A maker of driveline components, with its own lines for metal and moulded parts, wants to supply builders of automated transmissions. They need an electric linear actuator that pushes and pulls the shift mechanism in place of the driver's hand. It sits outside the transmission, in oil mist and splash water. A shift takes about a second. The mechanism's own detent holds each gear, so nothing need be held with the power off. If control fails, the actuator may run into its end at full speed, and must then back off under its own power.

It hangs on two M8 bolts, 60 mm apart in a line parallel to the rod and 44.5 mm beside its axis. The bolts stand square to the plane through that line and the rod, and clamp a length of 12 mm. The rod's end takes a 6 mm cross pin, which works from 84 to 109 mm ahead of the forward bolt. The pin's clevis can be turned to suit. The vehicle's control unit drives and reads the actuator through two short leads with sealed plugs.

| Need | Target or limit |
|---|---|
| Yearly volume | 20,000 |
| Works cost | at most €75 |
| Thrust, both ways, for 1 s | 2,000 N, also on 9 V |
| Speed at 600 N, 12 V | 48 mm/s |
| Working stroke | 25 mm |
| Supply | 9 to 16 V, at most 14 A |
| Length, rod retracted | at most 270 mm |
| Width × height, without leads | at most 95 × 110 mm |
| Mass | at most 1.7 kg |
| Position signal, valid at power-up | 0.5 to 4.5 V on a 5 V supply |
| Surroundings | -40 to +100 °C, IP67 |
| Run into either end | no jam, no damage |

The designer's answer:

**What 14 A can push**

The hard case is 2,000 N from a 12 V supply that is limited to 14 A. A brushed motor suits the control unit and the €75 better than a brushless one, which needs its own electronics. I take a bought one, 40 mm across, with 4,000 rpm idle, and 0.8 N·m and 29 A at stall.

A sliding screw is cheap and could hold its load, but nobody asks for holding. At about 45% efficiency against 90% for a ball screw, it would halve the thrust. So I use a ball screw of 12 mm with 3 mm lead. With a reduction of 66/18 = 3.67 and 92% in the gears, full thrust needs 0.315 N·m at the motor: 0.315 × 3.67 × 0.92 × 2π × 0.9 / 0.003 = 2,000 N. That draws 0.315/0.8 × 29 = 11.4 A. At 14 A the thrust is 2,450 N, which the structure must bear. A reduction of only 1.5 would give about 1,000 N there.

At 600 N the motor turns at about 3,530 rpm, which gives 48 mm/s. At 2,000 N the rod still moves at 33 mm/s.

**Fitting it round the bolts**

A motor in line with the screw adds its 57.5 mm to a length of 245 mm, and breaks the limit of 270. It must lie parallel. Beside the rod it would reach 68 mm out on the side away from the bolts, where the width leaves about 41. So it goes above, 42 mm from the rod's axis, which leaves room for its case over the rod's sleeve. The height comes to 99.6 mm.

I let the nut turn and the screw slide. The screw is then the output rod itself, and no hollow rod has to pass over it. The price is a closed tube at the back, into which its tail retreats.

One gear pair at 42 mm and 3.67 to 1 needs a wheel 67.6 mm across its tips. With the same walls, its housing would reach 38 mm to the side, and the rear bolt's eye begins at 35.5. Moving the gears back would spend length. An idler solves this: pinion 18, idler 17 and gear 66 teeth, module 0.8. The flange is now 63 mm wide. The idler costs one more gear, a bronze bush and a pin.

**Where the thrust goes**

A double-row angular contact bearing, 25 × 47 × 16 mm and rated at 15 kN, carries the nut. When the rod is pulled out, the nut's rear shoulder bears on the inner ring, and the outer ring hangs on a circlip in the rear housing. Its groove sees 2,000 N / 190 mm² = 11 MPa on average, with a higher peak at the corner, so the bore runs on 3.8 mm beyond the groove, with a 2.8 mm wall round it. When the rod pushes, the load passes through the nut's own circlip and the gear's hub into the bearing.

The rod's smallest section under thrust is the eye: 44 mm² remain beside the 6 mm hole, so 2,450 N gives 56 MPa. Each bolt sees more than half the thrust, because it acts 44.5 mm beside them. Each takes 1,000 N along the rod and 2,000 × 44.5 / 60 = 1,480 N across it, together 1,790 N. Steel bushes in the eyes take most of the bolts' clamping.

The nut's torque, 1.06 N·m at 2,000 N, tries to turn the screw. Two plastic collars on a hardened cross pin run in grooves cast into the rear tube. The grooves' draft lets the rod roll by about 2° each way when extended.

**Stops that cannot wedge**

A nut that runs against a shoulder on its screw locks like a bolt. My stops therefore work between parts that do not turn: two collars pinned to the rod, each with an elastomer buffer that lands on the front housing. I estimate 1.5 J of moving energy at full speed on 12 V. The motor pushes on with 2,450 N, so a buffer of about 2.5 kN/mm sinks 2.4 mm and reaches 6 kN. The 4 mm collar pin then carries 240 MPa in double shear. The same force passes through nut, bearing and circlips, and when the rod retracts it puts 32 MPa on average on the rear housing's groove. The buffers land 27 mm apart, and the controller stops 1 mm short of each, which leaves 25 mm.

**Reading the rod**

A linear sensor along the rod needs a long magnet or track. I use a swinging link with a 6 mm magnet over an angle chip. A spring keeps the link on the flat rear face of the inner collar, so neither play nor roll reads as stroke. It swings 53° over the working stroke, and the chip straightens the curve. Its angle is absolute, so the signal is valid at power-up.

**Pieces and processes**

At 20,000 a year and €75, housings milled from solid are out. Front housing, rear housing, motor case and sensor cover are die-cast in A380, which also keeps the mass down against iron. Bearing bore, idler hole and joint face of the rear housing are machined in one set-up. The motor's bracket stands on two posts there and is located by the idler's pin, so the joint between the housings cannot disturb the gears. Two dowels align the rod's bush in the front housing.

The gears and stop collars are sintered. Screw and nut are 16MnCr5, with tracks cut on the lathe, case-hardened and polished. Grinding the helix would run quieter, but the cost aim decides against it. The ball deflectors are metal injection moulded.

Nitrile seals close the joints, and a bellows closes the gap between sleeve and rod. It breathes through grooves past the rod's bush and a membrane vent in the rear face.

**Leads, assembly and service**

Two 2 mm² wires feed the motor, and three thin ones serve the sensor. Each lead is clipped into its casting, and neither moves with the rod. The power lead's inner plug passes through the 10 mm hole in the motor case, so the lead can be changed from outside.

The nut is filled with balls, takes the screw, and goes into the rear housing with its bearing. Circlips, gear, inner stop, idler and motor unit follow from the front. Then the front housing closes the gears, and the outer stop, motor case, link, sensor cover and bellows go on. Sensor cover, board and lead are changed as one.

**Check against the brief**

- Volume: the processes suit 20,000 a year, but the line hours have to be worked out. Cost: not costed. Die-casting, the brushed motor and the unground tracks serve it. Quotes and works times must be set against the €75 before release.
- Thrust: met by calculation on 12 V, as a short-time rating. On 9 V, with hot windings (41% more resistance) and magnets 10% down, stall torque is 0.8 × 0.75 × 0.9 / 1.41 = 0.38 N·m, of which 14 A allows 0.35, against 0.315. To be tested.
- Speed: 48 mm/s by calculation, with nothing to spare. To be tested. If it falls short, the motor needs a faster winding.
- Stroke: met, 25 mm.
- Supply: met in motion, 11.4 A at full thrust, and 12.7 A with the magnets 10% down, against 14 A. Starting or stalled on 16 V, the motor would draw 39 A, so the control unit must limit it, which its builder has yet to confirm.
- Size: met, 245 mm long, 85 wide and 99.6 high, against 270, 95 and 110.
- Mounting: met, M8 eyes 60 mm apart, 44.5 mm from the axis and 12 mm long, with the 6 mm pin 84 to 109 mm ahead.
- Mass: estimated at 1.45 kg, to be weighed.
- Signal: to be tested after programming.
- Surroundings: to be tested. Plain nitrile is near its limits at both temperatures, so the rubber must be a hydrogenated grade made for -40 °C. The rod's tip beyond the bellows is only blackened and needs grease.
- End runs: to be tested, also on 16 V, where the moving energy is up to 1.8 times as high. The force with cold, stiffer buffers must be worked out against the 7.5 kN that the balls bear.

Two weak spots remain. Both eyes are on one side, and I estimate 80 MPa in the front housing at 2,450 N, about half its yield, still to be tested. The pressed-in bushes already load the eyes with 105 MPa. If both peaks meet at one spot, they add up to 185 MPa, above the yield of 160, so the stress there must be worked out, and the fit eased if needed. And the screw runs back under load when the power is off, so the actuator relies on the detent.

design.py (build123d, millimetres) builds the pieces and their assembly, and ends with product, the parts list, where each made piece names the folder of its shop programs. Its other words: bodies: what moves as one, the first standing still; joins: how the copies of a body hold; joints: a tree, each at 0 in the pose drawn; stops: copies that meet at the end of a range; couples: gears, screws, belts and cables; followers: pushed along until they touch; springs: their two ends; cables: drawn only; order: each copy with the way it comes from, and how far; show: about six seconds of the product at work; stands: false if it is held, hung or bolted down; mounted: what a wall, door or bench holds; slings: cloth or cord fast to two bodies; part_of: the larger machine; yearly: how many are made in a year; spec: the ratings, loads, sizes and flows of such a product; lead: screwed in along its way; drives: what moves each axis; tools: tool points with their payload. Part 1 of 3:

FILE: design.py
"""Parallel-motor ball screw actuator, 2,000 N.

The rod runs along x; x = 0 is the seam between the housings, and heights are counted from the rod's axis.
Housings are built in these coordinates. Round pieces are built along their own z.
"""
import functools
import math

from build123d import *


# ---- layout
AXIS_HEIGHT = 103.7
MOTOR_Z = 42  # motor axis above the rod
STROKE = (-4, 23)
STOP_MARGIN = 1  # the controller halts the rod so far before a buffer
THRUST = 2000
STOCK = 0.5  # left on cast faces that are milled
LEAD_IN, PIN_LEAD_IN, PUNCH_LAND = 0.5, 0.3, 0.2
CLEARANCE = {2: 2.2, 3: 3.4, 4: 4.5, 5: 5.5}  # holes for metric screws
RING_GROOVE = 0.8  # depth of an O-ring's groove, as a share of its cord
PIN_D, PIN_SEAT_D = 4, 3.98  # hardened dowels ISO 8734 4 m6, and the reamed holes that grip them
# tapped holes: size, pitch, depth of the thread and of the hole
HOUSING_THREAD, CASE_THREAD, COVER_THREAD = (5, 0.8, 9.3, 10.6), (3, 0.5, 5.3, 6.1), (3, 0.5, 5.4, 6.2)
POST_THREAD, BOARD_THREAD = (3, 0.5, 9, 10), (2, 0.4, 4.2, 5)

# ---- flange of both housings
FLANGE_HALF, FLANGE_TOP_R, EAR_R = 31.6, 26, 5
EAR_Y, EAR_TOP, EAR_BOTTOM = 26, 55.5, -26.5
HOUSING_SCREWS = [(side * EAR_Y, z) for z in (EAR_TOP, EAR_BOTTOM) for side in (-1, 1)]
DOWELS = [(26.2, 40), (-26.2, 18.5)]
DOWEL_D, DOWEL_L, DOWEL_DEPTH = 3, 8, 5
DOWEL_SEAT, DOWEL_SOCKET = (DOWEL_D - 0.02, 5.6), (DOWEL_D + 0.03, 3.6)  # diameter and depth: tight in the front housing, free in what it locates
FLANGE_WALL, MOTOR_ROOM_R, SHOULDER = 3.55, 22.45, (17.7, 55.1)
SEAL_GROOVE_W, SEAL_GROOVE_DEPTH, SEAL_W, SEAL_H = 1.6, 1.2, 1.1, 1.5

# ---- rear housing
REAR_FLANGE_X, REAR_FACE_X, REAR_BOSS_X, TUBE_END_X = -6, -25.5, -32.5, -78
REAR_TOP_R, REAR_BOTTOM_R, REAR_BOSS_R, TUBE_R, REAR_WALL = 23, 28.8, 19.5, 13.6, 2.8
VENT_Z, VENT_RING_R, VENT_RECESS_D, VENT_FLOOR_X, VENT_HOLE_D = 38, 11.6, 17, -28, 7
WAIST_HALF, WAIST_FLOOR_X = 8.5, -25.8  # the pocket between the vent's ring and the round boss
VENT_RING_BORE, VENT_RING_CORD, VENT_RING_GROOVE = 8, 1.5, 1.1
TUBE_MOUTH_X = -29
TUBE_BORE_R, TUBE_CLEAR_R, GUIDE_HALF, GUIDE_RIB, GUIDE_DRAFT, GUIDE_FLARE = 11.3, 7.2, 3.95, 3.6, 0.5, 0.8  # at the tube's mouth
POSTS = [(-19.4, 25.8), (19.4, 25.8)]  # carry the motor bracket
POST_R = 3.05

# ---- front housing
FRONT_FLANGE_X, EAR_X, MOTOR_FACE_X, SLEEVE_END_X, NOSE_END_X = 9.8, 12.8, 22, 84.5, 96
TAB_X, TAB_Y, TAB_TOP, TAB_R = (3.2, 8), 14.5, 67.5, 4  # two upstanding tabs on the flange
BLOCK_HALF, CASE_EAR_Y, CASE_EAR_RISE, CASE_EAR_R = 25.8, 21, 20.5, 3.8
CASE_SCREWS = [(side * CASE_EAR_Y, MOTOR_Z + way * CASE_EAR_RISE) for way in (1, -1) for side in (-1, 1)]
HUB_R, SLEEVE_R, NOSE_R, NOSE_GROOVE_R = 19.5, 15.5, 13, 12.3
MOTOR_FACE_FOOT = 16  # the milled face ends just above the sleeve
GEAR_ROOM_X, CIRCLIP_ROOM_X, SLEEVE_BORE_R = 6.6, 8, 12.9
RUN_OUTS, RUN_OUT_R = [(-14.5, 10), (14.5, 10)], 3  # where the circlip's room opens into the hollows beside it
LUG_R, LUG_PAD_R, LUG_HALF, LUG_BUSH_D, LUG_HOLE_D = 9, 7.8, 6, 14, 9  # for M8 flange bolts
LUG_BUSH_OUTSIDE = LUG_BUSH_D + 0.018  # n6: 0.028 tight with its zinc, which loads the eye with 105 MPa of its 160
LUGS = [(14, -44.5), (74, -44.5)]
ARM_HOLLOWS = [((-35.6, -17), 74.2), ((-35.6, -30.6), 69.8)]  # span in y, and floor
BOX_X, BOX_Y, BOX_TOP, BOX_BOTTOM, BOX_R = (19.5, 75.5), (-37, 18.5), 1.5, -17, 5
BOX_GAP = 0.3  # between the cover and the hub
BOX_WALL, POCKET_TOP, POCKET_GROW, POCKET_DRAFT, COVER_BOSS_R = 4, -1.2, 0.7, 2, 4.9
COVER_SCREWS = [(x, y) for x in (BOX_X[0] + BOX_WALL, BOX_X[1] - BOX_WALL) for y in (BOX_Y[0] + BOX_WALL, BOX_Y[1] - BOX_WALL)]
COVER_DOWELS, DOWEL_BOSS_R = [(BOX_X[0] + 6.5, -20), (BOX_X[1] - 6.5, -20)], 2.9
PIVOT, PIVOT_BOSS_D, PIVOT_BOSS_TOP, PIVOT_SEAT_D, PIVOT_SEAT_Z = (49, -26), 13, 5, 10, -2
PIVOT_L, PIVOT_DEPTH, PIVOT_HOLE_DEPTH = 10, 4.4, 5
ROD_BUSH_D, ROD_BUSH_L, ROD_BUSH_X = 16, 12, 81  # flush with the shoulder on which the inner buffer lands
BREATHER_R, BREATHER_W = 10.3, 3  # two grooves past the bush, through which the bellows breathes

# ---- motor case
CASE_FLANGE_X, CASE_END_X, HOOD_END_X, CASE_R, CASE_WALL = 25.6, 73, 87.5, 23.7, 2.6
HOOD_BASE, HOOD_TIP, HOOD_BLEND = (39.5, 18.5), (34, 9.6), 4  # each end's height and radius, and the blend into the case
CASE_BORE_R, CASE_PILOT_R, CASE_PILOT_L, REGISTER_D, REGISTER_DEPTH = 21, 22.15, 1.5, 44.5, 2
CASE_RING_BORE, CASE_RING_CORD = 45, 1.5
POWER_HOLE_D, HOOD_FLOOR_X, POWER_CLIP_X = 10, 77, 83.9

# ---- sensor cover, board and link, inside
COVER_BOTTOM, COVER_FLOOR, COVER_RING_CORD, COVER_RING_OFFSET = -22.5, -20.5, 1.2, 1.75
PORT_Z, PORT_D, PORT_DRAFT, PORT_LIP_D, PORT_LIP = -23.5, 8.2, 0.7, 5.6, 1.3
PORT_Y, PORT_HALF, PORT_BOTTOM, SENSOR_CLIP_Y, CHANNEL_HALF = (-30, -16.5), 8.5, -29.2, -25.7, 4.6
BOARD_Z, BOARD_T, BOARD_X, BOARD_Y = -15.6, 1.6, (-13, 13), (-5.5, 23)  # the board's origin is under the pivot
BOARD_SCREWS, BOARD_PEGS, PEG_D, PEG_HOLE_D, BOARD_R = [(-9.5, 8), (9.5, 8)], [(-5.8, 0), (5.8, 0)], 2.4, 2.5, 3
BOARD_PADS = [(-3.6, 19.5), (0, 19.5), (3.6, 19.5)]  # 5 V, signal, ground
LINK_TOP, LINK_ARM_TOP, LINK_BOTTOM, LINK_HUB_R, LINK_BOSS_R, LINK_PLAY = -2.15, -8.4, -11.3, 6.2, 4.4, 0.16
LINK_L, LINK_ELBOW, FEELER_R, FEELER_TOP = 28, (-4.5, 22), 2, -6.8
SPRING_WIRE, SPRING_R, SPRING_PITCH, SPRING_TURNS, SPRING_LEG, SPRING_PRELOAD = 0.6, 5.2, 0.7, 5, 12, 140  # 0.4 to 0.7 N at the feeler
SPRING_HEADING, SPRING_PEG_R, SPRING_PEG_H = 125, 1, 4  # of the leg that lies on the link
MAGNET_D, MAGNET_T, MAGNET_Z, MAGNET_WINDOW_D = 6, 2.5, -10.5, 4.4

ROD_D, ROD_TIP_X, TIP_CHAMFER, EYE_D, EYE_X, EYE_CHAMFER = 12, 170, 0.8, 6, 161, 1  # the eye takes a 6 mm pin, H9
LEAD, BALL_D, BALL_CIRCLE_R, ARCH_R, BALL_PLAY = 3, 2, 6.15, 1.1, 0.01  # after hardening, graded balls set the play
# The tracks are point-cut to cusps of TRACK_CUSP, hardened and barrel polished; their straight shoulders are the tool's flanks
TRACK_SHOULDER, TRACK_CUSP = 30, 0.002
ARCH_SHIFT = (ARCH_R - BALL_D / 2 - BALL_PLAY) * math.sqrt(0.5)  # of each flank's centre, for contact at 45 degrees
TAIL_D, TAIL_END_X, TRACK_START_X, RELIEF_X = 9.8, -65, -48, (4, 7.5)
NUT_BORE, NUT_D, NUT_FLANGE_D, NUT_X, NUT_EDGE = 12.6, 25, 30, (-28, 9), 0.4
NUT_MOUTH_D, NUT_TRACK_X = 14.8, (-23, -3.5)  # the bore is relieved beyond the circuits, so that no stray ball can lodge there
WINDOWS = [(90, -18.75), (180, -15), (270, -11.25), (360, -7.5)]
WINDOW_W, WINDOW_L, WINDOW_EAR_L, WINDOW_STEP, WINDOW_FLOOR, WINDOW_R = 6.3, 9, 12, 9.4, 3, 2.5
RETURN_ANGLE, RETURN_LIFT, BALLS_PER_CIRCUIT = 36, 0.95, 19
BEARING_D, BEARING_W, BEARING_X = 47, 16, -22.5
BEARING_SEAT_D, GEAR_SEAT_D = NUT_D + 0.015, NUT_D - 0.03  # m5 and f6
BORE_GROOVE_D, BORE_GROOVE_W, SHAFT_GROOVE_D, SHAFT_GROOVE_W = 49.5, 1.85, 23.9, 1.3  # for DIN 472 47 x 1.75 and DIN 471 25 x 1.2
BORE_GROOVE_EDGE = 3.8  # the bore beyond the groove, as DIN 472 asks
KEY_W, KEY_L, KEY_DEPTH, KEY_ANGLE = 4, 10, 2.5, 90  # DIN 6885 A
BEARING_FRONT_X = BEARING_X + BEARING_W
# The bearing's boss takes the rod's whole pull at the circlip: it ends a full edge beyond the groove, and keeps a full wall round it
GEAR_FLOOR_X, BEARING_BOSS_R = BEARING_FRONT_X + BORE_GROOVE_W + BORE_GROOVE_EDGE, BORE_GROOVE_D / 2 + REAR_WALL
ROD_R, TAIL_R = ROD_D / 2 - 0.015, TAIL_D / 2 - 0.015  # f7

# ---- stops and guide
BUFFER_D, BUFFER_BORE, BUFFER_L, BUFFER_GIVE = 19.5, 11.7, 7, 2.4
COLLAR_D, COLLAR_BORE, COLLAR_L, COLLAR_PIN_D = 20, ROD_D + 0.05, 9, 4
BUFFERS_X = [ROD_BUSH_X - STROKE[1] - BUFFER_L, NOSE_END_X - STROKE[0]]  # rear faces: in the sleeve, and in the bellows
COLLARS_X = [BUFFERS_X[0] - COLLAR_L, BUFFERS_X[1] + BUFFER_L]
GUIDE_PIN_X, GUIDE_PIN_L, GUIDE_COLLAR_L, GUIDE_COLLAR_W, GUIDE_COLLAR_Y = -60, 18, 8, 7, (4, 10.1)
ROD_HOLES = [(GUIDE_PIN_X, PIN_SEAT_D), *[(x + COLLAR_L / 2, COLLAR_PIN_D) for x in COLLARS_X]]
# the link's angle as its feeler lies on the inner collar: as drawn, and with each buffer sunk
LINK_TURN, *LINK_ENDS = (math.degrees(math.asin((PIVOT[0] - COLLARS_X[0] + FEELER_R - x) / LINK_L)) for x in (0, STROKE[1] + BUFFER_GIVE, STROKE[0] - BUFFER_GIVE))

# ---- gears and motor
MODULE, GEAR_TEETH, IDLER_TEETH, PINION_TEETH, BACKLASH = 0.8, 66, 17, 18, 0.1
GEAR_X, IDLER_X, PINION_X = (-0.3, 5.7), (-3.1, 5.7), (-3, 6)
GEAR_CENTRES, PINION_CENTRES = MODULE * (GEAR_TEETH + IDLER_TEETH) / 2, MODULE * (PINION_TEETH + IDLER_TEETH) / 2
IDLER_Z = (GEAR_CENTRES**2 - PINION_CENTRES**2 + MOTOR_Z**2) / (2 * MOTOR_Z)
IDLER = (math.sqrt(GEAR_CENTRES**2 - IDLER_Z**2), IDLER_Z)
IDLER_BUSH_D, IDLER_BUSH_L, IDLER_BOSS_R, IDLER_SEAT_D, IDLER_SEAT_X = 7, 12, 3.9, 16, -3.3
IDLER_PIN_D, IDLER_PIN_L = PIN_D - 0.01, 19.8  # a needle roller ISO 3096, within g6: the bush on it closes to H7 in its gear
IDLER_HOLE_D, IDLER_HOLE_DEPTH = IDLER_PIN_D - 0.02, 6.6
MOTOR_X, MOTOR_D, MOTOR_CAN_L, MOTOR_L, MOTOR_CAP_D, MOTOR_BOSS_D, MOTOR_BOSS_L = 11, 40, 51.5, 55, 36, 7, 2.5
MOTOR_PILOT_D, MOTOR_PILOT_L, MOTOR_HOLES, SHAFT_D, SHAFT_L = 17.5, 4.5, 29, 5, MOTOR_X - PINION_X[0]
BLADE_Y, BLADE_DROP, BLADE_L = 1.6, MOTOR_Z - HOOD_TIP[0], 7  # 2.8 x 0.8 blades
BRACKET_T, BRACKET_R, BRACKET_EAR_R, BRACKET_BORE, BRACKET_PIN_D = 1.9, 19, 3.8, MOTOR_PILOT_D + 0.1, PIN_D + 0.05
SUPPORT_BORE, SUPPORT_CORD = 35, 3
BRACKET_X, MOTOR_END_X = MOTOR_X - BRACKET_T, MOTOR_X + MOTOR_L
GEAR_HUB_D = 31.5  # touches only the bearing's inner ring
PINION_BORE = SHAFT_D - 0.02  # S6, on the motor's h6 shaft
BRACKET_HOLES, BRACKET_PIN = [(y, z - MOTOR_Z) for y, z in POSTS], (IDLER[0], IDLER_Z - MOTOR_Z)
MOTOR_SCREWS = [(-MOTOR_HOLES / 2, 0), (MOTOR_HOLES / 2, 0)]
BLADES = [(-BLADE_Y, 0), (BLADE_Y, 0)]  # about the motor plug's axis
HOLDER_T, HOLDER_R, HOLDER_H, HOLDER_BOSS_H = 1.6, 18.8, 3.6, 6.5
MOTOR_PLUG, MOTOR_PLUG_FLOOR, RECEPTACLE_L = (7.4, 5.6), 0.8, 8.6

# ---- bellows
CUFF_X, CUFF_R, NECK_X, NECK_R, BELLOWS_WALL = (85.3, 94.5), 14.6, (127, 135.5), 8.3, 1
FOLD_R, VALLEY_R, FIRST_FOLD_X, FOLD_PITCH, FOLDS = 18.3, 12, 102.5, 5.5, 4
LARGE_CLAMP_X, SMALL_CLAMP_X, CLAMP_W, SMALL_CLAMP_W, CLAMP_T, CLAMP_SQUEEZE = 87.3, 127.6, 5, 7, 0.6, 0.25
NECK_GROOVE_D, NECK_GROOVE_X = 11, (129, 133)  # in the rod, for the bead of the neck

# ---- leads
CONDUIT_D, CONDUIT_ROOT_D, CONDUIT_BORE, CONDUIT_PITCH = 8, 6.8, 6, 2.7
# A clip lies in a slot of case or cover, with a tooth on each side of the conduit's second rib
CLIP_T, CLIP_W, CLIP_BACK, CLIP_LEG, CLIP_PLAY, CLIP_REACH = 3.6, 12, 5.6, 3, 0.2, 1.5 * CONDUIT_PITCH
# The grommets' holes are smaller than the wires, which they seal
POWER_WIRE_D, POWER_WIRE_HOLE_D, GROMMET_SQUEEZE = 2.6, 2.2, 0.35
SENSOR_WIRE_D, SENSOR_WIRE_HOLE_D, SENSOR_WIRE_R = 1.6, 1.3, 1.25
SENSOR_WIRES = [(SENSOR_WIRE_R * math.cos(math.radians(a)), SENSOR_WIRE_R * math.sin(math.radians(a))) for a in (-30, 90, 210)]
POWER_WAY = [(POWER_CLIP_X - CLIP_REACH, 0, HOOD_TIP[0]), (93, 0, HOOD_TIP[0]), (104, 0, 36.5), (132, 1, 38.5), (136.5, 14, 52)]
SENSOR_WAY = [(PIVOT[0], SENSOR_CLIP_Y + CLIP_REACH, PORT_Z), (PIVOT[0], -44, PORT_Z), (56.5, -62, -33.5), (79.5, -89, -58.5), (84, -97, -76)]
PLUG_SOCKET = 3  # how far a conduit reaches into its plug
SENSOR_PLUG = (20, 11)  # width and depth

LOW = (Align.CENTER, Align.CENTER, Align.MIN)
HIGH = (Align.CENTER, Align.CENTER, Align.MAX)


def slope(degrees):
    return math.tan(math.radians(degrees))


def across(x):
    """The plane square to the rod at x; its own x and y are the product's y and z."""
    return Plane.YZ.offset(x)


def lying_at(shape, axis, value):
    """The edges of a shape that lie in the plane at value along axis."""
    return ShapeList(e for e in shape.edges() if all(abs(e.position_at(t).dot(axis.direction) - value) < 1e-4 for t in (0, 0.4, 1)))


def belt(*circles):
    """The outline of a belt laid anticlockwise round circles (u, v, radius); one of negative radius presses it in."""
    runs = []
    for (u0, v0, r0), (u1, v1, r1) in zip(circles, circles[1:] + circles[:1]):
        out = math.atan2(v1 - v0, u1 - u0) - math.acos((r0 - r1) / math.hypot(u1 - u0, v1 - v0))
        runs.append(((u0 + r0 * math.cos(out), v0 + r0 * math.sin(out)), (u1 + r1 * math.cos(out), v1 + r1 * math.sin(out))))
    with BuildSketch() as outline:
        with BuildLine():
            for (a, b), (c, _) in zip(runs, runs[1:] + runs[:1]):
                Line(a, b)
                TangentArc(b, c, tangent=Vector(b) - Vector(a))
        make_face()
    return outline.sketch


def plan(xs, ys, radius, grow=0):
    """A rectangle with round corners between xs and ys."""
    with BuildSketch() as outline:
        with Locations((sum(xs) / 2, sum(ys) / 2)):
            RectangleRounded(xs[1] - xs[0] + 2 * grow, ys[1] - ys[0] + 2 * grow, radius + grow)
    return outline.sketch


def turned(*points):
    """A body of revolution about z through points (radius, z)."""
    with BuildPart() as body:
        with BuildSketch(Plane.XZ):
            Polygon(*points, align=None)
        revolve(axis=Axis.Z)
    return body.part


def bore(d, depth, lead_in=LEAD_IN, point=0):
    """The room of a hole that goes down from z = 0, with a chamfered mouth; point is the drill's angle."""
    tip = d / 2 / slope(point / 2) if point else 0
    mouth = [(d / 2 + lead_in, 0), (d / 2, -lead_in)] if lead_in else [(d / 2, 0)]
    return turned((0, 0), *mouth, (d / 2, -depth), (0, -depth - tip))


def tapped(d, pitch, thread, depth):
    """The room of a tapped hole that goes down from z = 0."""
    core = (d - pitch) / 2
    return turned((0, 0), (d / 2, 0), (d / 2, -thread), (core, -thread), (core, -depth), (0, -depth - core / slope(70)))


def from_front(x, y=0, z=0):
    """A place whose z points along the rod and whose x points up."""
    return Location(Plane((x, y, z), x_dir=(0, 0, 1), z_dir=(1, 0, 0)))


def from_rear(x, y=0, z=0):
    return Location(Plane((x, y, z), x_dir=(0, 0, 1), z_dir=(-1, 0, 0)))


def from_below(x, y, z):
    return Location(Plane((x, y, z), x_dir=(1, 0, 0), z_dir=(0, 0, -1)))


def ring(outer, inner, length, edge=0):
    with BuildPart() as body:
        Cylinder(outer / 2, length, align=LOW)
        Hole(inner / 2)
        if edge:
            chamfer(body.edges().filter_by(GeomType.CIRCLE), edge)
    return body.part


# ================================================================ housings
def flange_face():
    """The outline at the seam: straight sides that lean in from the rod's level, four ears, and an arc over the motor."""
    with BuildSketch() as outline:
        with BuildLine():
            corners = [(FLANGE_HALF, 0), (EAR_Y + EAR_R - 0.05, EAR_TOP + EAR_R), (0.05 - EAR_Y - EAR_R, EAR_TOP + EAR_R), (-FLANGE_HALF, 0)]
            Polyline(*corners, (0.1 - EAR_Y - EAR_R, -FLANGE_HALF), (EAR_Y + EAR_R - 0.1, -FLANGE_HALF), close=True)
        make_face()
        with Locations((0, MOTOR_Z)):
            Circle(FLANGE_TOP_R)
        fillet([v for v in outline.vertices() if abs(v.X) > EAR_Y and abs(v.Y) > 1], EAR_R)
        fillet([v for v in outline.vertices() if 10 < abs(v.X) < 20 and v.Y > EAR_TOP], 9)
    return outline.sketch


def gear_room(grow=0):
    """The inside of both flanges: an even wall all round, which passes inside the four screws."""
    side, boss = FLANGE_HALF - FLANGE_WALL - 3.6, -FLANGE_WALL - CLEARANCE[5] / 2
    right = [(EAR_Y - 10.4, FLANGE_WALL + 3 - FLANGE_HALF, 3), (EAR_Y, EAR_BOTTOM, boss), (side, EAR_BOTTOM + 10, 3), (0, 0, FLANGE_HALF - FLANGE_WALL),
             (side, EAR_TOP - 10, 3), (EAR_Y, EAR_TOP, boss), (*SHOULDER, 1.8)]
    circles = [*right, (0, MOTOR_Z, MOTOR_ROOM_R), *[(-y, z, r) for y, z, r in reversed(right)]]
    return belt(*[(y, z, r + grow) for y, z, r in circles])


def gear_room_with_bosses():
    with BuildSketch() as room:
        add(gear_room())
        for y, z in DOWELS:
            add(belt((y, z, DOWEL_D / 2 + 1.2), (1.3 * y, z, DOWEL_D + 2)), mode=Mode.SUBTRACT)
    return room.sketch


def seal_band(width):
    with BuildSketch() as band:
        add(gear_room((FLANGE_WALL + width) / 2))
        add(gear_room((FLANGE_WALL - width) / 2), mode=Mode.SUBTRACT)
    return band.sketch


def tube_bore(depth, flare=0):
    """The tube's inside at a depth from its mouth: four ribs make two grooves for the guide collars."""
    draft = depth * slope(GUIDE_DRAFT)
    half = GUIDE_HALF - draft + flare
    with BuildSketch() as section:
        Circle(TUBE_BORE_R - draft)
        for side in (1, -1):
            for way in (1, -1):
                rib = [(0, half), (TUBE_R, half), (GUIDE_RIB + TUBE_R, GUIDE_HALF + TUBE_R + 1), (GUIDE_RIB - 2 * draft, GUIDE_HALF + 1)]
                Polygon(*[(side * u, way * v) for u, v in rib[::side * way]], align=None, mode=Mode.SUBTRACT)
        Circle(TUBE_CLEAR_R - draft + flare)
        fillet([v for v in section.vertices() if abs(v.X) > 1 and abs(v.Y) > 1], 0.3)
    return section.sketch


@functools.cache
def rear_casting():
    """Drawn along x; the die parts at the flange's face."""
    with BuildSketch() as raised:
        Circle(REAR_BOTTOM_R)
        add(belt((0, 10, REAR_TOP_R), (0, MOTOR_Z, REAR_TOP_R)))
        fillet([v for v in raised.vertices() if 5 < v.Y < 25], 8)
    with BuildSketch() as keyhole:
        Circle(REAR_BOSS_R)
        add(belt((0, 0, VENT_RING_R), (0, VENT_Z, VENT_RING_R)))
        fillet([v for v in keyhole.vertices() if 5 < v.Y < 25], 10)
    with BuildSketch() as waist:
        with Locations((0, VENT_Z / 2)):
            Rectangle(2 * WAIST_HALF, VENT_Z)
        Circle(REAR_BOSS_R, mode=Mode.SUBTRACT)
        with Locations((0, VENT_Z)):
            Circle(VENT_RING_R, mode=Mode.SUBTRACT)
        fillet(waist.vertices().filter_by(lambda v: abs(v.X) > 1), 1.5)
    with BuildSketch() as moat:  # leaves even walls round the bearing, the posts and the idler's boss
        add(belt((0, 10, REAR_TOP_R - REAR_WALL), (0, MOTOR_Z, REAR_TOP_R - REAR_WALL)))
        Circle(BEARING_BOSS_R, mode=Mode.SUBTRACT)
        add(belt((*IDLER, IDLER_BOSS_R), (0.6 * IDLER[0], 0.6 * IDLER_Z, 0.5)), mode=Mode.SUBTRACT)
        for y, z in POSTS:  # each is tied to the side wall and to the bearing's boss
            add(plan(sorted((y - math.copysign(POST_R, y), 2 * y)), (0, z + POST_R), POST_R, 0.25), mode=Mode.SUBTRACT)
        fillet([v for v in moat.vertices() if abs(v.X) > REAR_TOP_R - REAR_WALL - 0.01 and abs(v.Y - POSTS[0][1]) < 4], 0.7)
        fillet([v for v in moat.vertices() if abs(math.hypot(v.X, v.Y) - BEARING_BOSS_R) < 0.01], 1.8)
    with BuildPart() as casting:
        extrude(across(0) * flange_face(), REAR_FLANGE_X, taper=1.5)
        fillet(lying_at(casting, Axis.X, REAR_FLANGE_X), 0.8)
        extrude(across(REAR_FLANGE_X) * raised.sketch, REAR_FACE_X - REAR_FLANGE_X, taper=1.2)
        fillet(lying_at(casting, Axis.X, REAR_FACE_X), 3)
        extrude(across(REAR_FACE_X) * keyhole.sketch, REAR_BOSS_X - REAR_FACE_X, taper=2)
        fillet(lying_at(casting, Axis.X, REAR_BOSS_X), 2)
        with BuildSketch(across(REAR_BOSS_X)):
            Circle(TUBE_R)
        extrude(amount=TUBE_END_X - REAR_BOSS_X, taper=1)
        fillet(lying_at(casting, Axis.X, TUBE_END_X), 1.2)
        for x, radius in ((REAR_FLANGE_X, 1.2), (REAR_FACE_X, 1.2), (REAR_BOSS_X, 2)):
            ledge = casting.faces().filter_by(Axis.X).filter_by_position(Axis.X, x - 0.01, x + 0.01)[0]
            fillet(ledge.inner_wires()[0].edges(), radius)
        extrude(across(0) * flange_face(), STOCK)
        with BuildSketch(across(REAR_BOSS_X)):  # recess for the vent
            with Locations((0, VENT_Z)):
                Circle(VENT_RECESS_D / 2)
        extrude(amount=VENT_FLOOR_X - REAR_BOSS_X, taper=3, mode=Mode.SUBTRACT)
        extrude(across(REAR_BOSS_X) * waist.sketch, WAIST_FLOOR_X - REAR_BOSS_X, dir=(1, 0, 0), taper=4, mode=Mode.SUBTRACT)

        # the inside
        extrude(across(STOCK) * gear_room_with_bosses(), GEAR_FLOOR_X - STOCK, taper=2, mode=Mode.SUBTRACT)
        extrude(across(GEAR_FLOOR_X) * moat.sketch, REAR_FACE_X + REAR_WALL - GEAR_FLOOR_X, taper=1.3, mode=Mode.SUBTRACT)
        main = BEARING_D / 2
        with Locations(from_front(0)):
            add(turned((0, GEAR_FLOOR_X), (main - 0.3, GEAR_FLOOR_X), (main - 0.8, BEARING_X + STOCK), (17, BEARING_X + STOCK), (16.7, TUBE_MOUTH_X), (0, TUBE_MOUTH_X)), mode=Mode.SUBTRACT)
        with BuildSketch(across(GEAR_FLOOR_X)):  # recess for the idler
            with Locations(IDLER):
                Circle(IDLER_SEAT_D / 2 - STOCK)
        extrude(amount=IDLER_SEAT_X + STOCK - GEAR_FLOOR_X, taper=5, mode=Mode.SUBTRACT)
        with Locations(from_front(REAR_FACE_X, 0, VENT_Z)):  # room for the vent's barb
            Cone(5, 5.2, REAR_WALL, align=LOW, mode=Mode.SUBTRACT)
        depths = ((0, GUIDE_FLARE), (2, 0), (TUBE_MOUTH_X - TUBE_END_X - 2.5, 0))  # the grooves' mouths are flared
        loft([across(TUBE_MOUTH_X - depth) * tube_bore(depth, flare) for depth, flare in depths], ruled=True, mode=Mode.SUBTRACT)
        with BuildSketch(across(GEAR_FLOOR_X)):
            with Locations(*POSTS):
                Circle(POST_R + 0.2)
        extrude(amount=BRACKET_X + STOCK - GEAR_FLOOR_X, taper=1.2)
    return casting.part


def make_rear_housing():
    with BuildPart() as housing:
        add(rear_casting())
        with BuildSketch(across(0)):  # the milled joint face
            add(flange_face())
            with Locations(*POSTS):
                Circle(POST_R + 0.5, mode=Mode.SUBTRACT)
        extrude(amount=STOCK, mode=Mode.SUBTRACT)
        extrude(across(0) * seal_band(SEAL_GROOVE_W), -SEAL_GROOVE_DEPTH, mode=Mode.SUBTRACT)
        split(bisect_by=across(BRACKET_X), keep=Keep.BOTTOM)
        with Locations(from_front(GEAR_FLOOR_X)):
            add(bore(BEARING_D, GEAR_FLOOR_X - BEARING_X), mode=Mode.SUBTRACT)
        with Locations(from_front(BEARING_FRONT_X)):
            Cylinder(BORE_GROOVE_D / 2, BORE_GROOVE_W, align=LOW, mode=Mode.SUBTRACT)
        with Locations(from_front(IDLER_SEAT_X, *IDLER)):
            Cylinder(IDLER_SEAT_D / 2, -IDLER_SEAT_X, align=LOW, mode=Mode.SUBTRACT)
            add(bore(IDLER_HOLE_D, IDLER_HOLE_DEPTH, PIN_LEAD_IN, 140), mode=Mode.SUBTRACT)
        with Locations(from_front(REAR_FACE_X, 0, VENT_Z)):
            add(bore(VENT_HOLE_D, 4, 0), mode=Mode.SUBTRACT)
        with Locations(*[from_front(0, y, z) for y, z in HOUSING_SCREWS]):
            add(bore(CLEARANCE[5], 7, 0), mode=Mode.SUBTRACT)
        with Locations(*[from_front(0, y, z) for y, z in DOWELS]):
            add(bore(*DOWEL_SOCKET, PIN_LEAD_IN, 140), mode=Mode.SUBTRACT)
        with Locations(*[from_front(BRACKET_X, y, z) for y, z in POSTS]):
            add(tapped(*POST_THREAD), mode=Mode.SUBTRACT)
    return housing.part


def drafted_slab(x0, x1, rear_draft, front_draft):
    """All between x0 and x1, with faces that lean in above and below the rod's level."""
    reach = 80
    with BuildPart() as slab:
        with BuildSketch(Plane.XZ):
            rear, front = x0 + reach * slope(rear_draft), x1 - reach * slope(front_draft)
            Polygon((x0, 0), (rear, -reach), (front, -reach), (x1, 0), (front, reach), (rear, reach), align=None)
        extrude(amount=reach, both=True)
    return slab.part


def motor_block(*feet):
    """The outline round the motor case's screws: an arc between two ears, and sides that run down to the circles feet."""
    ear = (*CASE_SCREWS[1], CASE_EAR_R)
    with BuildSketch() as outline:
        with Locations((0, MOTOR_Z)):
            Circle(FLANGE_TOP_R)
            Rectangle(2 * CASE_EAR_Y, 4 * FLANGE_TOP_R, mode=Mode.INTERSECT)
        Rectangle(4 * CASE_EAR_Y, 2 * MOTOR_Z, mode=Mode.SUBTRACT)
        with Locations((0, feet[-1][1])):
            Rectangle(2 * CASE_EAR_Y, MOTOR_Z + 1 - feet[-1][1], align=(Align.CENTER, Align.MIN))
        add([belt(*feet), belt(feet[-1], ear), belt((CASE_EAR_Y - 3.3, ear[1] - 8.3, 2), ear)])
        mirror(about=Plane.YZ)
        fillet([v for v in outline.vertices() if abs(math.hypot(v.X, v.Y - MOTOR_Z) - FLANGE_TOP_R) < 0.01 and abs(v.X) > 10 and v.Y > MOTOR_Z], 0.8)
    return outline.sketch


def half_lug(x, y, way):
    """What lies above (way = 1) or below the parting, with a pad of stock under the bolt."""
    root = 4 - SLEEVE_R if x > MOTOR_FACE_X else 2 - BLOCK_HALF
    with BuildPart() as lug:
        with BuildSketch():
            with Locations((x, y)):
                Circle(LUG_R)
            with Locations((x, (y + root) / 2)):
                Rectangle(2 * LUG_R, abs(y - root))
        extrude(amount=way * LUG_HALF, taper=1.5)
        fillet(lying_at(lug, Axis.Z, way * LUG_HALF), 0.6)
        with BuildSketch(Plane.XY.offset(way * LUG_HALF)):
            with Locations((x, y)):
                Circle(LUG_PAD_R)
        extrude(amount=way * STOCK, taper=10)
    return lug.part


def box_plan():
    return plan(BOX_X, BOX_Y, BOX_R)


def box_room(grow=0):
    """The inside of the sensor box and its cover, which passes inside the four screws."""
    circles = []
    for (x, y), u, v in zip((COVER_SCREWS[k] for k in (0, 2, 3, 1)), (1, -1, -1, 1), (1, 1, -1, -1)):
        ends = [(x + u * 3, y + v * 7.8, 3 + grow), (x + u * 7.8, y + v * 3, 3 + grow)][::u * v]
        circles += [ends[0], (x, y, grow - COVER_BOSS_R), ends[1]]
    return belt(*circles)


def dowel_bosses(places, z0, z1):
    """Ribs on the end walls of box or cover, from the joint face at z0 to the floor at z1."""
    with BuildPart() as bosses:
        with BuildSketch(Plane.XY.offset(z0)):
            with Locations(*[(x + math.copysign(2, x - PIVOT[0]), y) for x, y in places]):
                SlotCenterToCenter(4, 2 * DOWEL_BOSS_R)
        extrude(amount=z1 - z0, taper=-POCKET_DRAFT)
    return bosses.part


def cove(plane, corner, way, radius, length):
    """A strip that rounds an upright inside corner at (u, v) of a plane; its floor runs out toward way."""
    with BuildPart() as strip:
        with BuildSketch(plane):
            with Locations((corner[0] + way * (radius / 2 - 0.3), corner[1] + radius / 2 - 0.3)):
                Rectangle(radius + 0.6, radius + 0.6)
            with Locations((corner[0] + way * (radius - 0.02), corner[1] + radius - 0.02)):
                Circle(radius, mode=Mode.SUBTRACT)
        extrude(amount=length)
    return strip.part


def saddle(x0, x1, level):
    """A strip that blends a flat at that level into the sleeve, on the lugs' side."""
    radius = 3
    y = math.sqrt((SLEEVE_R + radius - 0.02) ** 2 - (level + radius - 0.02) ** 2)
    with BuildPart() as strip:
        with BuildSketch(across(x0)):
            corners = [(0.7 * y, level - 0.3), (y, level - 0.3), (y, level + radius), (0.7 * y, 0.7 * (level + radius))]
            Polygon(*[(-u, v) for u, v in reversed(corners)], align=None)
            with Locations((-y, level + radius - 0.02)):
                Circle(radius, mode=Mode.SUBTRACT)
        extrude(amount=x1 - x0)
    return strip.part


@functools.cache
def front_core():
    """The room that the slide forms from the flange's side."""
    with BuildSketch() as kidneys:
        add([belt((18.4, -4, 2), (20.4, -1, 2.2), (18.6, 12.5, 3.8)), belt((18.6, 12.5, 3.8), (8, 17.2, 2.1)), belt((*SHOULDER, 1.6), (12, 53, 4.5))])
        mirror(about=Plane.YZ)
    with BuildPart() as core:
        extrude(across(-STOCK) * gear_room_with_bosses(), GEAR_ROOM_X + STOCK, taper=1.5)
        with Locations(from_front(0)):
            bush = ROD_BUSH_D / 2
            add(turned((0, 0), (17.4, 0), (17.4, GEAR_ROOM_X), (17.3, CIRCLIP_ROOM_X), (SLEEVE_BORE_R + 1.2, CIRCLIP_ROOM_X), (SLEEVE_BORE_R, NUT_X[1] + 2), (SLEEVE_BORE_R - 1, ROD_BUSH_X - 0.6),
                       (SLEEVE_BORE_R - 1.6, ROD_BUSH_X), (bush + PIN_LEAD_IN, ROD_BUSH_X), (bush - 0.6, ROD_BUSH_X + 1.5), (6.9, NOSE_END_X + 2), (0, NOSE_END_X + 2)))
        with BuildSketch(across(ROD_BUSH_X - 1.5)):
            SlotOverall(2 * BREATHER_R, BREATHER_W)
        extrude(amount=NOSE_END_X + 3.5 - ROD_BUSH_X, taper=1.2)
        with Locations(from_front(0, 0, MOTOR_Z)):
            add(turned((0, 1), (MOTOR_ROOM_R - 0.25, 1), (MOTOR_ROOM_R - 0.25, GEAR_ROOM_X), (CASE_PILOT_R - 0.6, MOTOR_FACE_X + 2), (0, MOTOR_FACE_X + 2)))
        extrude(across(GEAR_ROOM_X) * kidneys.sketch, MOTOR_FACE_X - 3 - GEAR_ROOM_X, taper=2)
        with BuildSketch(across(GEAR_ROOM_X)):
            with Locations(*RUN_OUTS):
                Circle(RUN_OUT_R)
        extrude(amount=CIRCLIP_ROOM_X - GEAR_ROOM_X, taper=2)
        with BuildSketch(across(GEAR_ROOM_X)):  # room for the bracket's ears
            for y, z in POSTS:
                add(belt((y, z, BRACKET_EAR_R + 0.7), (y / 2, MOTOR_Z - 7, BRACKET_EAR_R + 1)))
        extrude(amount=MOTOR_X + 0.5 - GEAR_ROOM_X, taper=2)
        with BuildSketch(across(MOTOR_X + 0.5)):  # and for its screws
            for y, z in POSTS:
                add(belt((y, z, 3.2), (y / 2, MOTOR_Z - 7, 4)))
        extrude(amount=3.2, taper=2)
        with BuildSketch(across(MOTOR_X + 0.5)):  # cored on, clear of the case's screws
            for y, z in POSTS:
                add(belt((0.9 * y, z + 2, 2.8), (y / 2, MOTOR_Z - 7, 3.6)))
        extrude(amount=MOTOR_FACE_X - 3.5 - MOTOR_X, taper=2)
        with Locations(*[from_front(-STOCK, y, z) for y, z in HOUSING_SCREWS]):  # leads for the tapped holes
            Cone(1.85, 1.45, 8, align=LOW)
    return core.part


def arm_cores():
    """The hollows that a second slide forms in the front lug's arm, from the rod's side."""
    with BuildPart() as cores:
        for ys, floor in ARM_HOLLOWS:
            extrude(across(LUGS[1][0] + LUG_R + 1) * plan(ys, (2.8 - LUG_HALF, LUG_HALF - 2.8), 1.8), floor - LUGS[1][0] - LUG_R - 1, taper=2.5)
    return cores.part


@functools.cache
def front_body():
    """The outside of the casting. The die opens along z and parts at the rod's level."""
    with BuildSketch() as tabs:
        add(belt((TAB_Y - 6, EAR_TOP + 4, 3), (TAB_Y + 4.5, EAR_TOP + 3, 3), (TAB_Y, TAB_TOP - TAB_R, TAB_R)))
        mirror(about=Plane.YZ)
    with BuildSketch() as lower_ears:  # they run up to the parting as ribs
        add(flange_face())
        with Locations((0, -FLANGE_HALF)):
            Rectangle(4 * FLANGE_HALF, 2 * (FLANGE_HALF + 1), mode=Mode.INTERSECT)
        Polygon((EAR_Y - EAR_R, -FLANGE_HALF - 1), (EAR_Y - EAR_R - 1.2, 2), (EAR_R + 1.2 - EAR_Y, 2), (EAR_R - EAR_Y, -FLANGE_HALF - 1), align=None, mode=Mode.SUBTRACT)
    with BuildPart() as flange:
        extrude(across(-STOCK) * flange_face(), MOTOR_FACE_X)
        add(drafted_slab(-5, EAR_X + 0.4, 0, 0.7), mode=Mode.INTERSECT)
        split(bisect_by=Plane.XY)
        fillet([e for e in flange.faces().sort_by(Axis.X)[-1].edges() if e.center().Z > 1], 1)
    with BuildPart() as lower_flange:
        extrude(across(-STOCK) * flange_face(), EAR_X)
        add(drafted_slab(-5, FRONT_FLANGE_X, 0, 0.7), mode=Mode.INTERSECT)
        split(bisect_by=Plane.XY, keep=Keep.BOTTOM)
    with BuildPart() as ribs:
        extrude(across(5) * lower_ears.sketch, EAR_X)
        add(drafted_slab(0, EAR_X + 0.4, 0, 0.7), mode=Mode.INTERSECT)
    with BuildPart() as block:
        extrude(across(5) * motor_block((0, 0, HUB_R), (BLOCK_HALF - 3, 0, 3)), MOTOR_FACE_X)
        add(drafted_slab(FRONT_FLANGE_X - 1, MOTOR_FACE_X + 1.1, 0.7, 0.7), mode=Mode.INTERSECT)
    with BuildPart() as pads:
        extrude(across(0) * tabs.sketch, EAR_X)
        lean = TAB_TOP * slope(2)
        add(drafted_slab(TAB_X[0] - lean, TAB_X[1] + lean, 2, 2), mode=Mode.INTERSECT)
    with BuildPart() as box:
        extrude(Plane.XY.offset(BOX_TOP) * box_plan(), BOX_BOTTOM - STOCK - BOX_TOP, taper=1)
        fillet(lying_at(box, Axis.Z, BOX_TOP), BOX_TOP - 0.05)
        with BuildSketch(Plane.XY.offset(BOX_TOP)):
            with Locations(PIVOT):
                Circle(PIVOT_BOSS_D / 2)
        extrude(amount=PIVOT_BOSS_TOP - BOX_TOP, taper=3)
        fillet(lying_at(box, Axis.Z, PIVOT_BOSS_TOP), 0.8)
        fillet(lying_at(box, Axis.Z, BOX_TOP).sort_by_distance((*PIVOT, BOX_TOP))[0], 0.8)
    with BuildPart() as body:
        add([flange.part, lower_flange.part, ribs.part, block.part, pads.part, box.part])
        with Locations(from_front(0)):
            groove = (LARGE_CLAMP_X - 0.3, LARGE_CLAMP_X + CLAMP_W + 0.3)  # takes the bead of the bellows
            add(turned((0, MOTOR_FACE_X - 1), (SLEEVE_R, MOTOR_FACE_X - 1), (SLEEVE_R, SLEEVE_END_X - 0.7), (SLEEVE_R - 0.6, SLEEVE_END_X - 0.1), (NOSE_R, SLEEVE_END_X),
                       (NOSE_R, groove[0] - 0.5), (NOSE_GROOVE_R, groove[0]), (NOSE_GROOVE_R, groove[1]), (NOSE_R, groove[1] + 0.5), (NOSE_R, NOSE_END_X - 1.3),
                       (NOSE_R - 1, NOSE_END_X - 0.3), (6.5, NOSE_END_X), (0, NOSE_END_X + 0.3)))
        add([half_lug(x, y, way) for x, y in LUGS for way in (1, -1)])
        flat = LUG_R - 0.8  # half of a lug's top
        add(cove(across(FRONT_FLANGE_X - 0.5), (0.15 - BLOCK_HALF, LUG_HALF), -1, 4, LUGS[0][0] + flat - FRONT_FLANGE_X + 0.5))
        add(cove(across(LUGS[0][0] - flat), (0.1 - FLANGE_HALF, LUG_HALF), -1, 2.5, EAR_X - 1 - LUGS[0][0] + flat))
        add(saddle(MOTOR_FACE_X, LUGS[1][0] - flat, BOX_TOP))
        add(saddle(LUGS[1][0] - flat, LUGS[1][0] + flat, LUG_HALF))
    return body.part


@functools.cache
def front_blank():
    """What the two halves of the die form."""
    with BuildSketch() as hollows:  # under the rear lug's arm
        add([belt((16.7, -28.6, 2.4), (16.7, -32.6, 2.4)), belt((16.7, -32.6, 2.4), (18.3, -34.8, 1.6))])
        with Locations((LUGS[0][0] - 4.6, -34.2)):
            Circle(2)
    with BuildPart() as pocket:
        extrude(Plane.XY.offset(BOX_BOTTOM - STOCK) * box_room(POCKET_GROW), POCKET_TOP - BOX_BOTTOM + STOCK, taper=POCKET_DRAFT)
        fillet(lying_at(pocket, Axis.Z, POCKET_TOP), 1)
        add(dowel_bosses(COVER_DOWELS, BOX_BOTTOM - STOCK, POCKET_TOP), mode=Mode.SUBTRACT)
        with Locations((*PIVOT, PIVOT_SEAT_Z - STOCK)):
            Cone(4.5, 4.9, 3, align=LOW, mode=Mode.SUBTRACT)
    with BuildPart() as blank:
        add(front_body())
        add(pocket.part, mode=Mode.SUBTRACT)
        extrude(Plane.XY.offset(-LUG_HALF - STOCK) * hollows.sketch, 2 * LUG_HALF - 2.5, taper=2, mode=Mode.SUBTRACT)
        with Locations(*[(x, y, -LUG_HALF - STOCK) for x, y in LUGS]):
            Cone(LUG_BUSH_D / 2 - 0.4, LUG_BUSH_D / 2 - 0.9, 2 * (LUG_HALF + STOCK), align=LOW, mode=Mode.SUBTRACT)
    return blank.part


@functools.cache
def front_casting():
    with BuildPart() as casting:
        add(front_blank())
        add([front_core(), arm_cores()], mode=Mode.SUBTRACT)
    return casting.part


def make_front_housing():
    with BuildPart() as housing:
        add(front_casting())
        split(bisect_by=across(0), keep=Keep.TOP)
        with Locations((MOTOR_FACE_X, 0, MOTOR_FACE_FOOT)):
            Box(5, 4 * BLOCK_HALF, 2 * MOTOR_Z, align=(Align.MIN, Align.CENTER, Align.MIN), mode=Mode.SUBTRACT)
        with Locations(from_front(MOTOR_FACE_X, 0, MOTOR_Z)):
            add(bore(REGISTER_D, REGISTER_DEPTH, PIN_LEAD_IN), mode=Mode.SUBTRACT)
        with Locations((BOX_X[0] - BOX_GAP, 0, BOX_BOTTOM)):
            Box(100, 100, 5, align=(Align.MIN, Align.CENTER, Align.MAX), mode=Mode.SUBTRACT)
        with Locations((*PIVOT, PIVOT_SEAT_Z)):
            Cylinder(PIVOT_SEAT_D / 2, 1, align=HIGH, mode=Mode.SUBTRACT)
        with Locations(from_rear(ROD_BUSH_X)):
            add(bore(ROD_BUSH_D, ROD_BUSH_L, 0), mode=Mode.SUBTRACT)
        with Locations(*[from_rear(0, y, z) for y, z in HOUSING_SCREWS]):
            add(tapped(*HOUSING_THREAD), mode=Mode.SUBTRACT)
        with Locations(*[from_rear(0, y, z) for y, z in DOWELS], *[from_below(x, y, BOX_BOTTOM) for x, y in COVER_DOWELS]):
            add(bore(*DOWEL_SEAT, PIN_LEAD_IN, 140), mode=Mode.SUBTRACT)
        with Locations(*[from_front(MOTOR_FACE_X, y, z) for y, z in CASE_SCREWS]):
            add(tapped(*CASE_THREAD), mode=Mode.SUBTRACT)
        with Locations(*[from_below(x, y, BOX_BOTTOM) for x, y in COVER_SCREWS]):
            add(tapped(*COVER_THREAD), mode=Mode.SUBTRACT)
        with Locations(from_below(*PIVOT, PIVOT_SEAT_Z)):
            add(bore(PIN_SEAT_D, PIVOT_HOLE_DEPTH, PIN_LEAD_IN, 140), mode=Mode.SUBTRACT)
        for x, y in LUGS:
            with Locations((x, y, LUG_HALF), from_below(x, y, -LUG_HALF)):
                add(bore(LUG_BUSH_D, 2 * LUG_HALF), mode=Mode.SUBTRACT)
                Cylinder(LUG_PAD_R + 0.1, 1, align=LOW, mode=Mode.SUBTRACT)  # faced for the bolt
    return housing.part


def hood(wall):
    """The skew cone on the motor case's end that leads the wires out, or the room in it."""
    with BuildPart() as cone:
        for x, (z, radius) in ((CASE_END_X - 0.5 - 1.5 * wall, HOOD_BASE), (HOOD_END_X - wall, HOOD_TIP)):
            with BuildSketch(across(x)):
                with Locations((0, z)):
                    Circle(radius - wall)
        loft(ruled=True)
        fillet(lying_at(cone, Axis.X, HOOD_END_X - wall), 2.2 - wall / 2)
    return cone.part


def case_flange():
    return motor_block(*[(y / 2, z, CASE_EAR_R + 0.8) for y, z in CASE_SCREWS[2:]], (*CASE_SCREWS[3], CASE_EAR_R))


def clip_slot(floor, length):
    """The room for a conduit clip that comes in along -z, about the conduit's axis, which is x."""
    with BuildPart() as slot:
        with BuildSketch(Plane.XY.offset(-floor)):
            RectangleRounded(CLIP_T + CLIP_PLAY, CLIP_W + 4 * CLIP_PLAY, 0.4)
        extrude(amount=floor + length, taper=-1)
    return slot.part


def hood_slot(length=15):
    """It opens on the far side of the hood, outside the grommet."""
    return clip_slot(POWER_HOLE_D / 2 + 0.5, length).moved(Location((POWER_CLIP_X, 0, HOOD_TIP[0]), (-90, 0, 0)))

@functools.cache
def case_casting():
    """Drawn along x; the die parts at the flange's face."""
    with BuildPart() as room:
        with BuildSketch(across(MOTOR_FACE_X - CASE_PILOT_L)):
            with Locations((0, MOTOR_Z)):
                Circle(CASE_BORE_R)
        extrude(amount=CASE_END_X - CASE_WALL - MOTOR_FACE_X + CASE_PILOT_L, taper=0.95)
        fillet(lying_at(room, Axis.X, CASE_END_X - CASE_WALL), 1.2)
        add(hood(CASE_WALL))
        split(bisect_by=across(HOOD_FLOOR_X), keep=Keep.BOTTOM)
        fillet(lying_at(room, Axis.X, HOOD_FLOOR_X), 1)
    with BuildPart() as casting:
        with BuildSketch(across(CASE_FLANGE_X)):
            with Locations((0, MOTOR_Z)):
                Circle(CASE_R)
        extrude(amount=CASE_END_X - CASE_FLANGE_X, taper=0.7)
        fillet(lying_at(casting, Axis.X, CASE_END_X), 3.5)
        add(hood(0))
        fillet(casting.edges(Select.NEW), HOOD_BLEND)
        extrude(across(MOTOR_FACE_X) * case_flange(), CASE_FLANGE_X - MOTOR_FACE_X, taper=2)
        ledge = casting.faces().filter_by(Axis.X).filter_by_position(Axis.X, CASE_FLANGE_X - 0.01, CASE_FLANGE_X + 0.01)[0]
        fillet(ledge.inner_wires()[0].edges(), 0.9)
        with Locations(from_front(MOTOR_FACE_X, 0, MOTOR_Z)):
            add(turned((0, 0), (0, -CASE_PILOT_L), (CASE_PILOT_R - 0.1, -CASE_PILOT_L), (CASE_PILOT_R - 0.02, 0.3 - CASE_PILOT_L), (CASE_PILOT_R, 0)))
            add(ring(CASE_RING_BORE + 2 * CASE_RING_CORD + 0.1, 2 * CASE_PILOT_R, RING_GROOVE * CASE_RING_CORD), mode=Mode.SUBTRACT)
        add(room.part, mode=Mode.SUBTRACT)
        with Locations(from_front(0, 0, HOOD_TIP[0])):
            hole = POWER_HOLE_D / 2
            add(turned((0, HOOD_FLOOR_X), (hole + 0.15, HOOD_FLOOR_X), (hole, POWER_CLIP_X), (hole + 0.1, HOOD_END_X - PIN_LEAD_IN), (hole + 0.1 + PIN_LEAD_IN, HOOD_END_X), (0, HOOD_END_X)), mode=Mode.SUBTRACT)
        add(hood_slot(), mode=Mode.SUBTRACT)
    return casting.part


def make_motor_case():
    with BuildPart() as case:
        add(case_casting())
        with Locations(*[from_front(CASE_FLANGE_X, y, z) for y, z in CASE_SCREWS]):
            add(bore(CLEARANCE[3], 6, 0), mode=Mode.SUBTRACT)
    return case.part


def cover_ring_path(grow=0):
    return box_room(COVER_RING_OFFSET + grow)


def port_core(length=PORT_Y[1] - BOX_Y[0] + 1):
    """The way of the sensor lead: a lip that the grommet lies against, its bore, and an arch under the cover's rim."""
    lip, hole = PORT_LIP_D / 2, PORT_D / 2
    core = turned((0, -0.5), (lip - 0.05, -0.5), (lip, PORT_LIP), (hole, PORT_LIP), (hole + (length - PORT_LIP) * slope(PORT_DRAFT), length), (0, length))
    return core.moved(Location((PIVOT[0], PORT_Y[1], PORT_Z), (90, 0, 0)))


@functools.cache
def cover_casting():
    """Drawn along z; the die parts at the joint face. Turned end for end, the cover rides on the dowels with two blind bosses."""
    x, y = PIVOT
    channel_end = y + BOARD_Y[1] + 1
    with BuildSketch() as groove:
        add(cover_ring_path(0.7 * COVER_RING_CORD))
        add(cover_ring_path(-0.7 * COVER_RING_CORD), mode=Mode.SUBTRACT)
    with BuildSketch() as keel:  # the port and the channel for the lead
        add(plan((x - PORT_HALF, x + PORT_HALF), (PORT_Y[0], PORT_Y[1] - 4), 1.8))
        add(plan((x - CHANNEL_HALF - 2.3, x + CHANNEL_HALF + 2.3), (PORT_Y[0], channel_end + 2.2), 1.8))
        fillet([v for v in keel.vertices() if abs(abs(v.X - x) - CHANNEL_HALF - 2.3) < 0.01 and abs(v.Y - PORT_Y[1] + 4) < 0.01], 0.6)
    with BuildPart() as room:
        extrude(Plane.XY.offset(BOX_BOTTOM) * box_room(), COVER_FLOOR - BOX_BOTTOM, taper=3)
        add(dowel_bosses(COVER_DOWELS + [(sum(BOX_X) - u, sum(BOX_Y) - v) for u, v in COVER_DOWELS], BOX_BOTTOM, COVER_FLOOR), mode=Mode.SUBTRACT)
    with BuildPart() as casting:
        extrude(Plane.XY.offset(BOX_BOTTOM) * box_plan(), COVER_BOTTOM - BOX_BOTTOM, taper=2)
        fillet(lying_at(casting, Axis.Z, COVER_BOTTOM), 1)
        extrude(Plane.XY.offset(COVER_BOTTOM) * keel.sketch, COVER_BOTTOM - PORT_BOTTOM, dir=(0, 0, -1), taper=2)
        fillet(lying_at(casting, Axis.Z, PORT_BOTTOM), 0.8)
        add(room.part, mode=Mode.SUBTRACT)
        with BuildSketch(Plane.XY.offset(COVER_FLOOR)):
            add(plan((x - PORT_HALF, x + PORT_HALF), (BOX_Y[0] + BOX_WALL - 0.6, PORT_Y[1] + 0.3), 1))
        extrude(amount=BOX_BOTTOM - 0.3 - COVER_FLOOR, taper=3)
        with BuildSketch(Plane.XY.offset(BOX_BOTTOM)):
            add(plan((x - CHANNEL_HALF - 0.3, x + CHANNEL_HALF + 0.3), (PORT_Y[1] - 0.3, channel_end), 1))
        extrude(amount=PORT_BOTTOM + 2 - BOX_BOTTOM, taper=2.5, mode=Mode.SUBTRACT)
        extrude(Plane.XY.offset(BOX_BOTTOM) * groove.sketch, -RING_GROOVE * COVER_RING_CORD, mode=Mode.SUBTRACT)
        with Locations(*[(x + u, y + v, COVER_FLOOR) for u, v in BOARD_SCREWS]):
            Cone(2.7, 2.5, BOARD_Z - COVER_FLOOR, align=LOW)
        with Locations(*[(x + u, y + v, BOX_BOTTOM - 0.3) for u, v in BOARD_PEGS]):  # they place the board and keep the link on its pivot
            Cone(PEG_D / 2 + 0.05, PEG_D / 2 - 0.1, LINK_BOTTOM + 0.1 - BOX_BOTTOM, align=LOW)
        add(port_core(), mode=Mode.SUBTRACT)
        with Locations(Location((x, SENSOR_CLIP_Y, PORT_Z), (180, 0, 90))):
            add(clip_slot(CLIP_LEG + CLIP_PLAY, CLIP_BACK + 1), mode=Mode.SUBTRACT)
    return casting.part


def make_sensor_cover():
    x, y = PIVOT
    with BuildPart() as cover:
        add(cover_casting())
        with Locations(*[(u, v, BOX_BOTTOM) for u, v in COVER_SCREWS]):
            add(bore(CLEARANCE[3], 7, 0), mode=Mode.SUBTRACT)
        with Locations(*[(u, v, BOX_BOTTOM) for u, v in COVER_DOWELS]):
            add(bore(*DOWEL_SOCKET, PIN_LEAD_IN, 140), mode=Mode.SUBTRACT)
        with Locations(*[(x + u, y + v, BOARD_Z) for u, v in BOARD_SCREWS]):
            add(tapped(*BOARD_THREAD), mode=Mode.SUBTRACT)
    return cover.part


def pressed_ring(outer, inner, length, outside, inside):
    """A sintered ring about z = 0, whose chamfers end in lands for the punches."""
    big, small, top = outer / 2, inner / 2, length / 2
    half = [(small, top - inside), (small + PUNCH_LAND, top - inside), (small + PUNCH_LAND + inside, top),
            (big - PUNCH_LAND - outside, top), (big - PUNCH_LAND, top - outside), (big, top - outside)]
    return turned(*half, *[(r, -z) for r, z in reversed(half)])


def make_lug_bush(stock=0):
    """Flush with its lug, it takes most of the bolt's clamping force. The outside is ground, and sintered with that much stock."""
    return pressed_ring(LUG_BUSH_OUTSIDE + 2 * stock, LUG_HOLE_D, 2 * LUG_HALF, 0.2, 0.3)


# ================================================================ ball screw
def arch(crest):
    """The pointed arch of the ball track in a plane through the axis. Straight shoulders, tangent to it, run out to the radius crest."""
    way = 1 if crest > BALL_CIRCLE_R else -1  # from the ball's centre toward the open side
    on_arch = lambda angle, side: (BALL_CIRCLE_R + way * (ARCH_SHIFT - ARCH_R * math.sin(angle)), side * (ARCH_R * math.cos(angle) - ARCH_SHIFT))
    root, shoulder = math.acos(ARCH_SHIFT / ARCH_R), math.radians(TRACK_SHOULDER)
    radius, half = on_arch(shoulder, 1)
    wide = half + abs(crest - radius) * slope(TRACK_SHOULDER)
    with BuildSketch() as section:
        with BuildLine():
            for side in (1, -1):
                ThreePointArc(*[on_arch(angle, side) for angle in (root, (root + shoulder) / 2, shoulder)])
            Polyline((radius, half), (crest, wide), (crest, -wide), (radius, -half))
        make_face()
    return section.sketch


def track_turn(crest):
    """One right-hand turn of the track, which passes through +x at z = 0."""
    with BuildPart() as turn:
        with BuildLine() as path:
            Helix(LEAD, LEAD, BALL_CIRCLE_R)
        sweep(Plane.XZ * arch(crest), path.line, is_frenet=True)
    return turn.part


def cross_hole(d, length, lead_in):
    """The room of a hole through a round of that diameter, along z, with both mouths chamfered."""
    half = length / 2
    mouth = [(d / 2, half - lead_in), (d / 2 + lead_in + 0.5, half + 0.5), (0, half + 0.5)] if lead_in else [(d / 2, half + 1), (0, half + 1)]
    return turned(*mouth, *[(r, -z) for r, z in reversed(mouth)])


def make_screw_rod():
    """Screw and rod in one piece; z is the product's x."""
    turn = track_turn(ROD_D / 2 + 0.3)
    with BuildPart() as rod:
        grooves = [point for (x0, x1), d in ((RELIEF_X, TAIL_D), (NECK_GROOVE_X, NECK_GROOVE_D)) for point in ((ROD_R, x0), (d / 2, x0), (d / 2, x1), (ROD_R, x1))]
        add(turned((0, TAIL_END_X), (TAIL_R - LEAD_IN, TAIL_END_X), (TAIL_R, TAIL_END_X + LEAD_IN), (TAIL_R, TRACK_START_X), (ROD_R - LEAD_IN, TRACK_START_X), (ROD_R, TRACK_START_X + LEAD_IN),
                   *grooves, (ROD_R, ROD_TIP_X - TIP_CHAMFER), (ROD_R - TIP_CHAMFER, ROD_TIP_X), (0, ROD_TIP_X)))
        for n in range(math.floor((TRACK_START_X - 1.1) / LEAD), math.ceil((RELIEF_X[0] + 1.1) / LEAD)):
            with Locations((0, 0, n * LEAD)):
                add(turn, mode=Mode.SUBTRACT)
        for x, d in ROD_HOLES:
            with Locations(Location((0, 0, x), (90, 0, 0))):
                add(cross_hole(d, ROD_D, 0), mode=Mode.SUBTRACT)
        with Locations(Location((0, 0, EYE_X), (90, 0, 60))):
            add(cross_hole(EYE_D, ROD_D, EYE_CHAMFER), mode=Mode.SUBTRACT)
    return rod.part


def radial(angle, z):
    """A place on the nut's axis whose z points outward at that angle, and whose x runs along the axis."""
    return Location(Plane((0, 0, z), x_dir=(0, 0, 1), z_dir=(math.cos(math.radians(angle)), math.sin(math.radians(angle)), 0)))
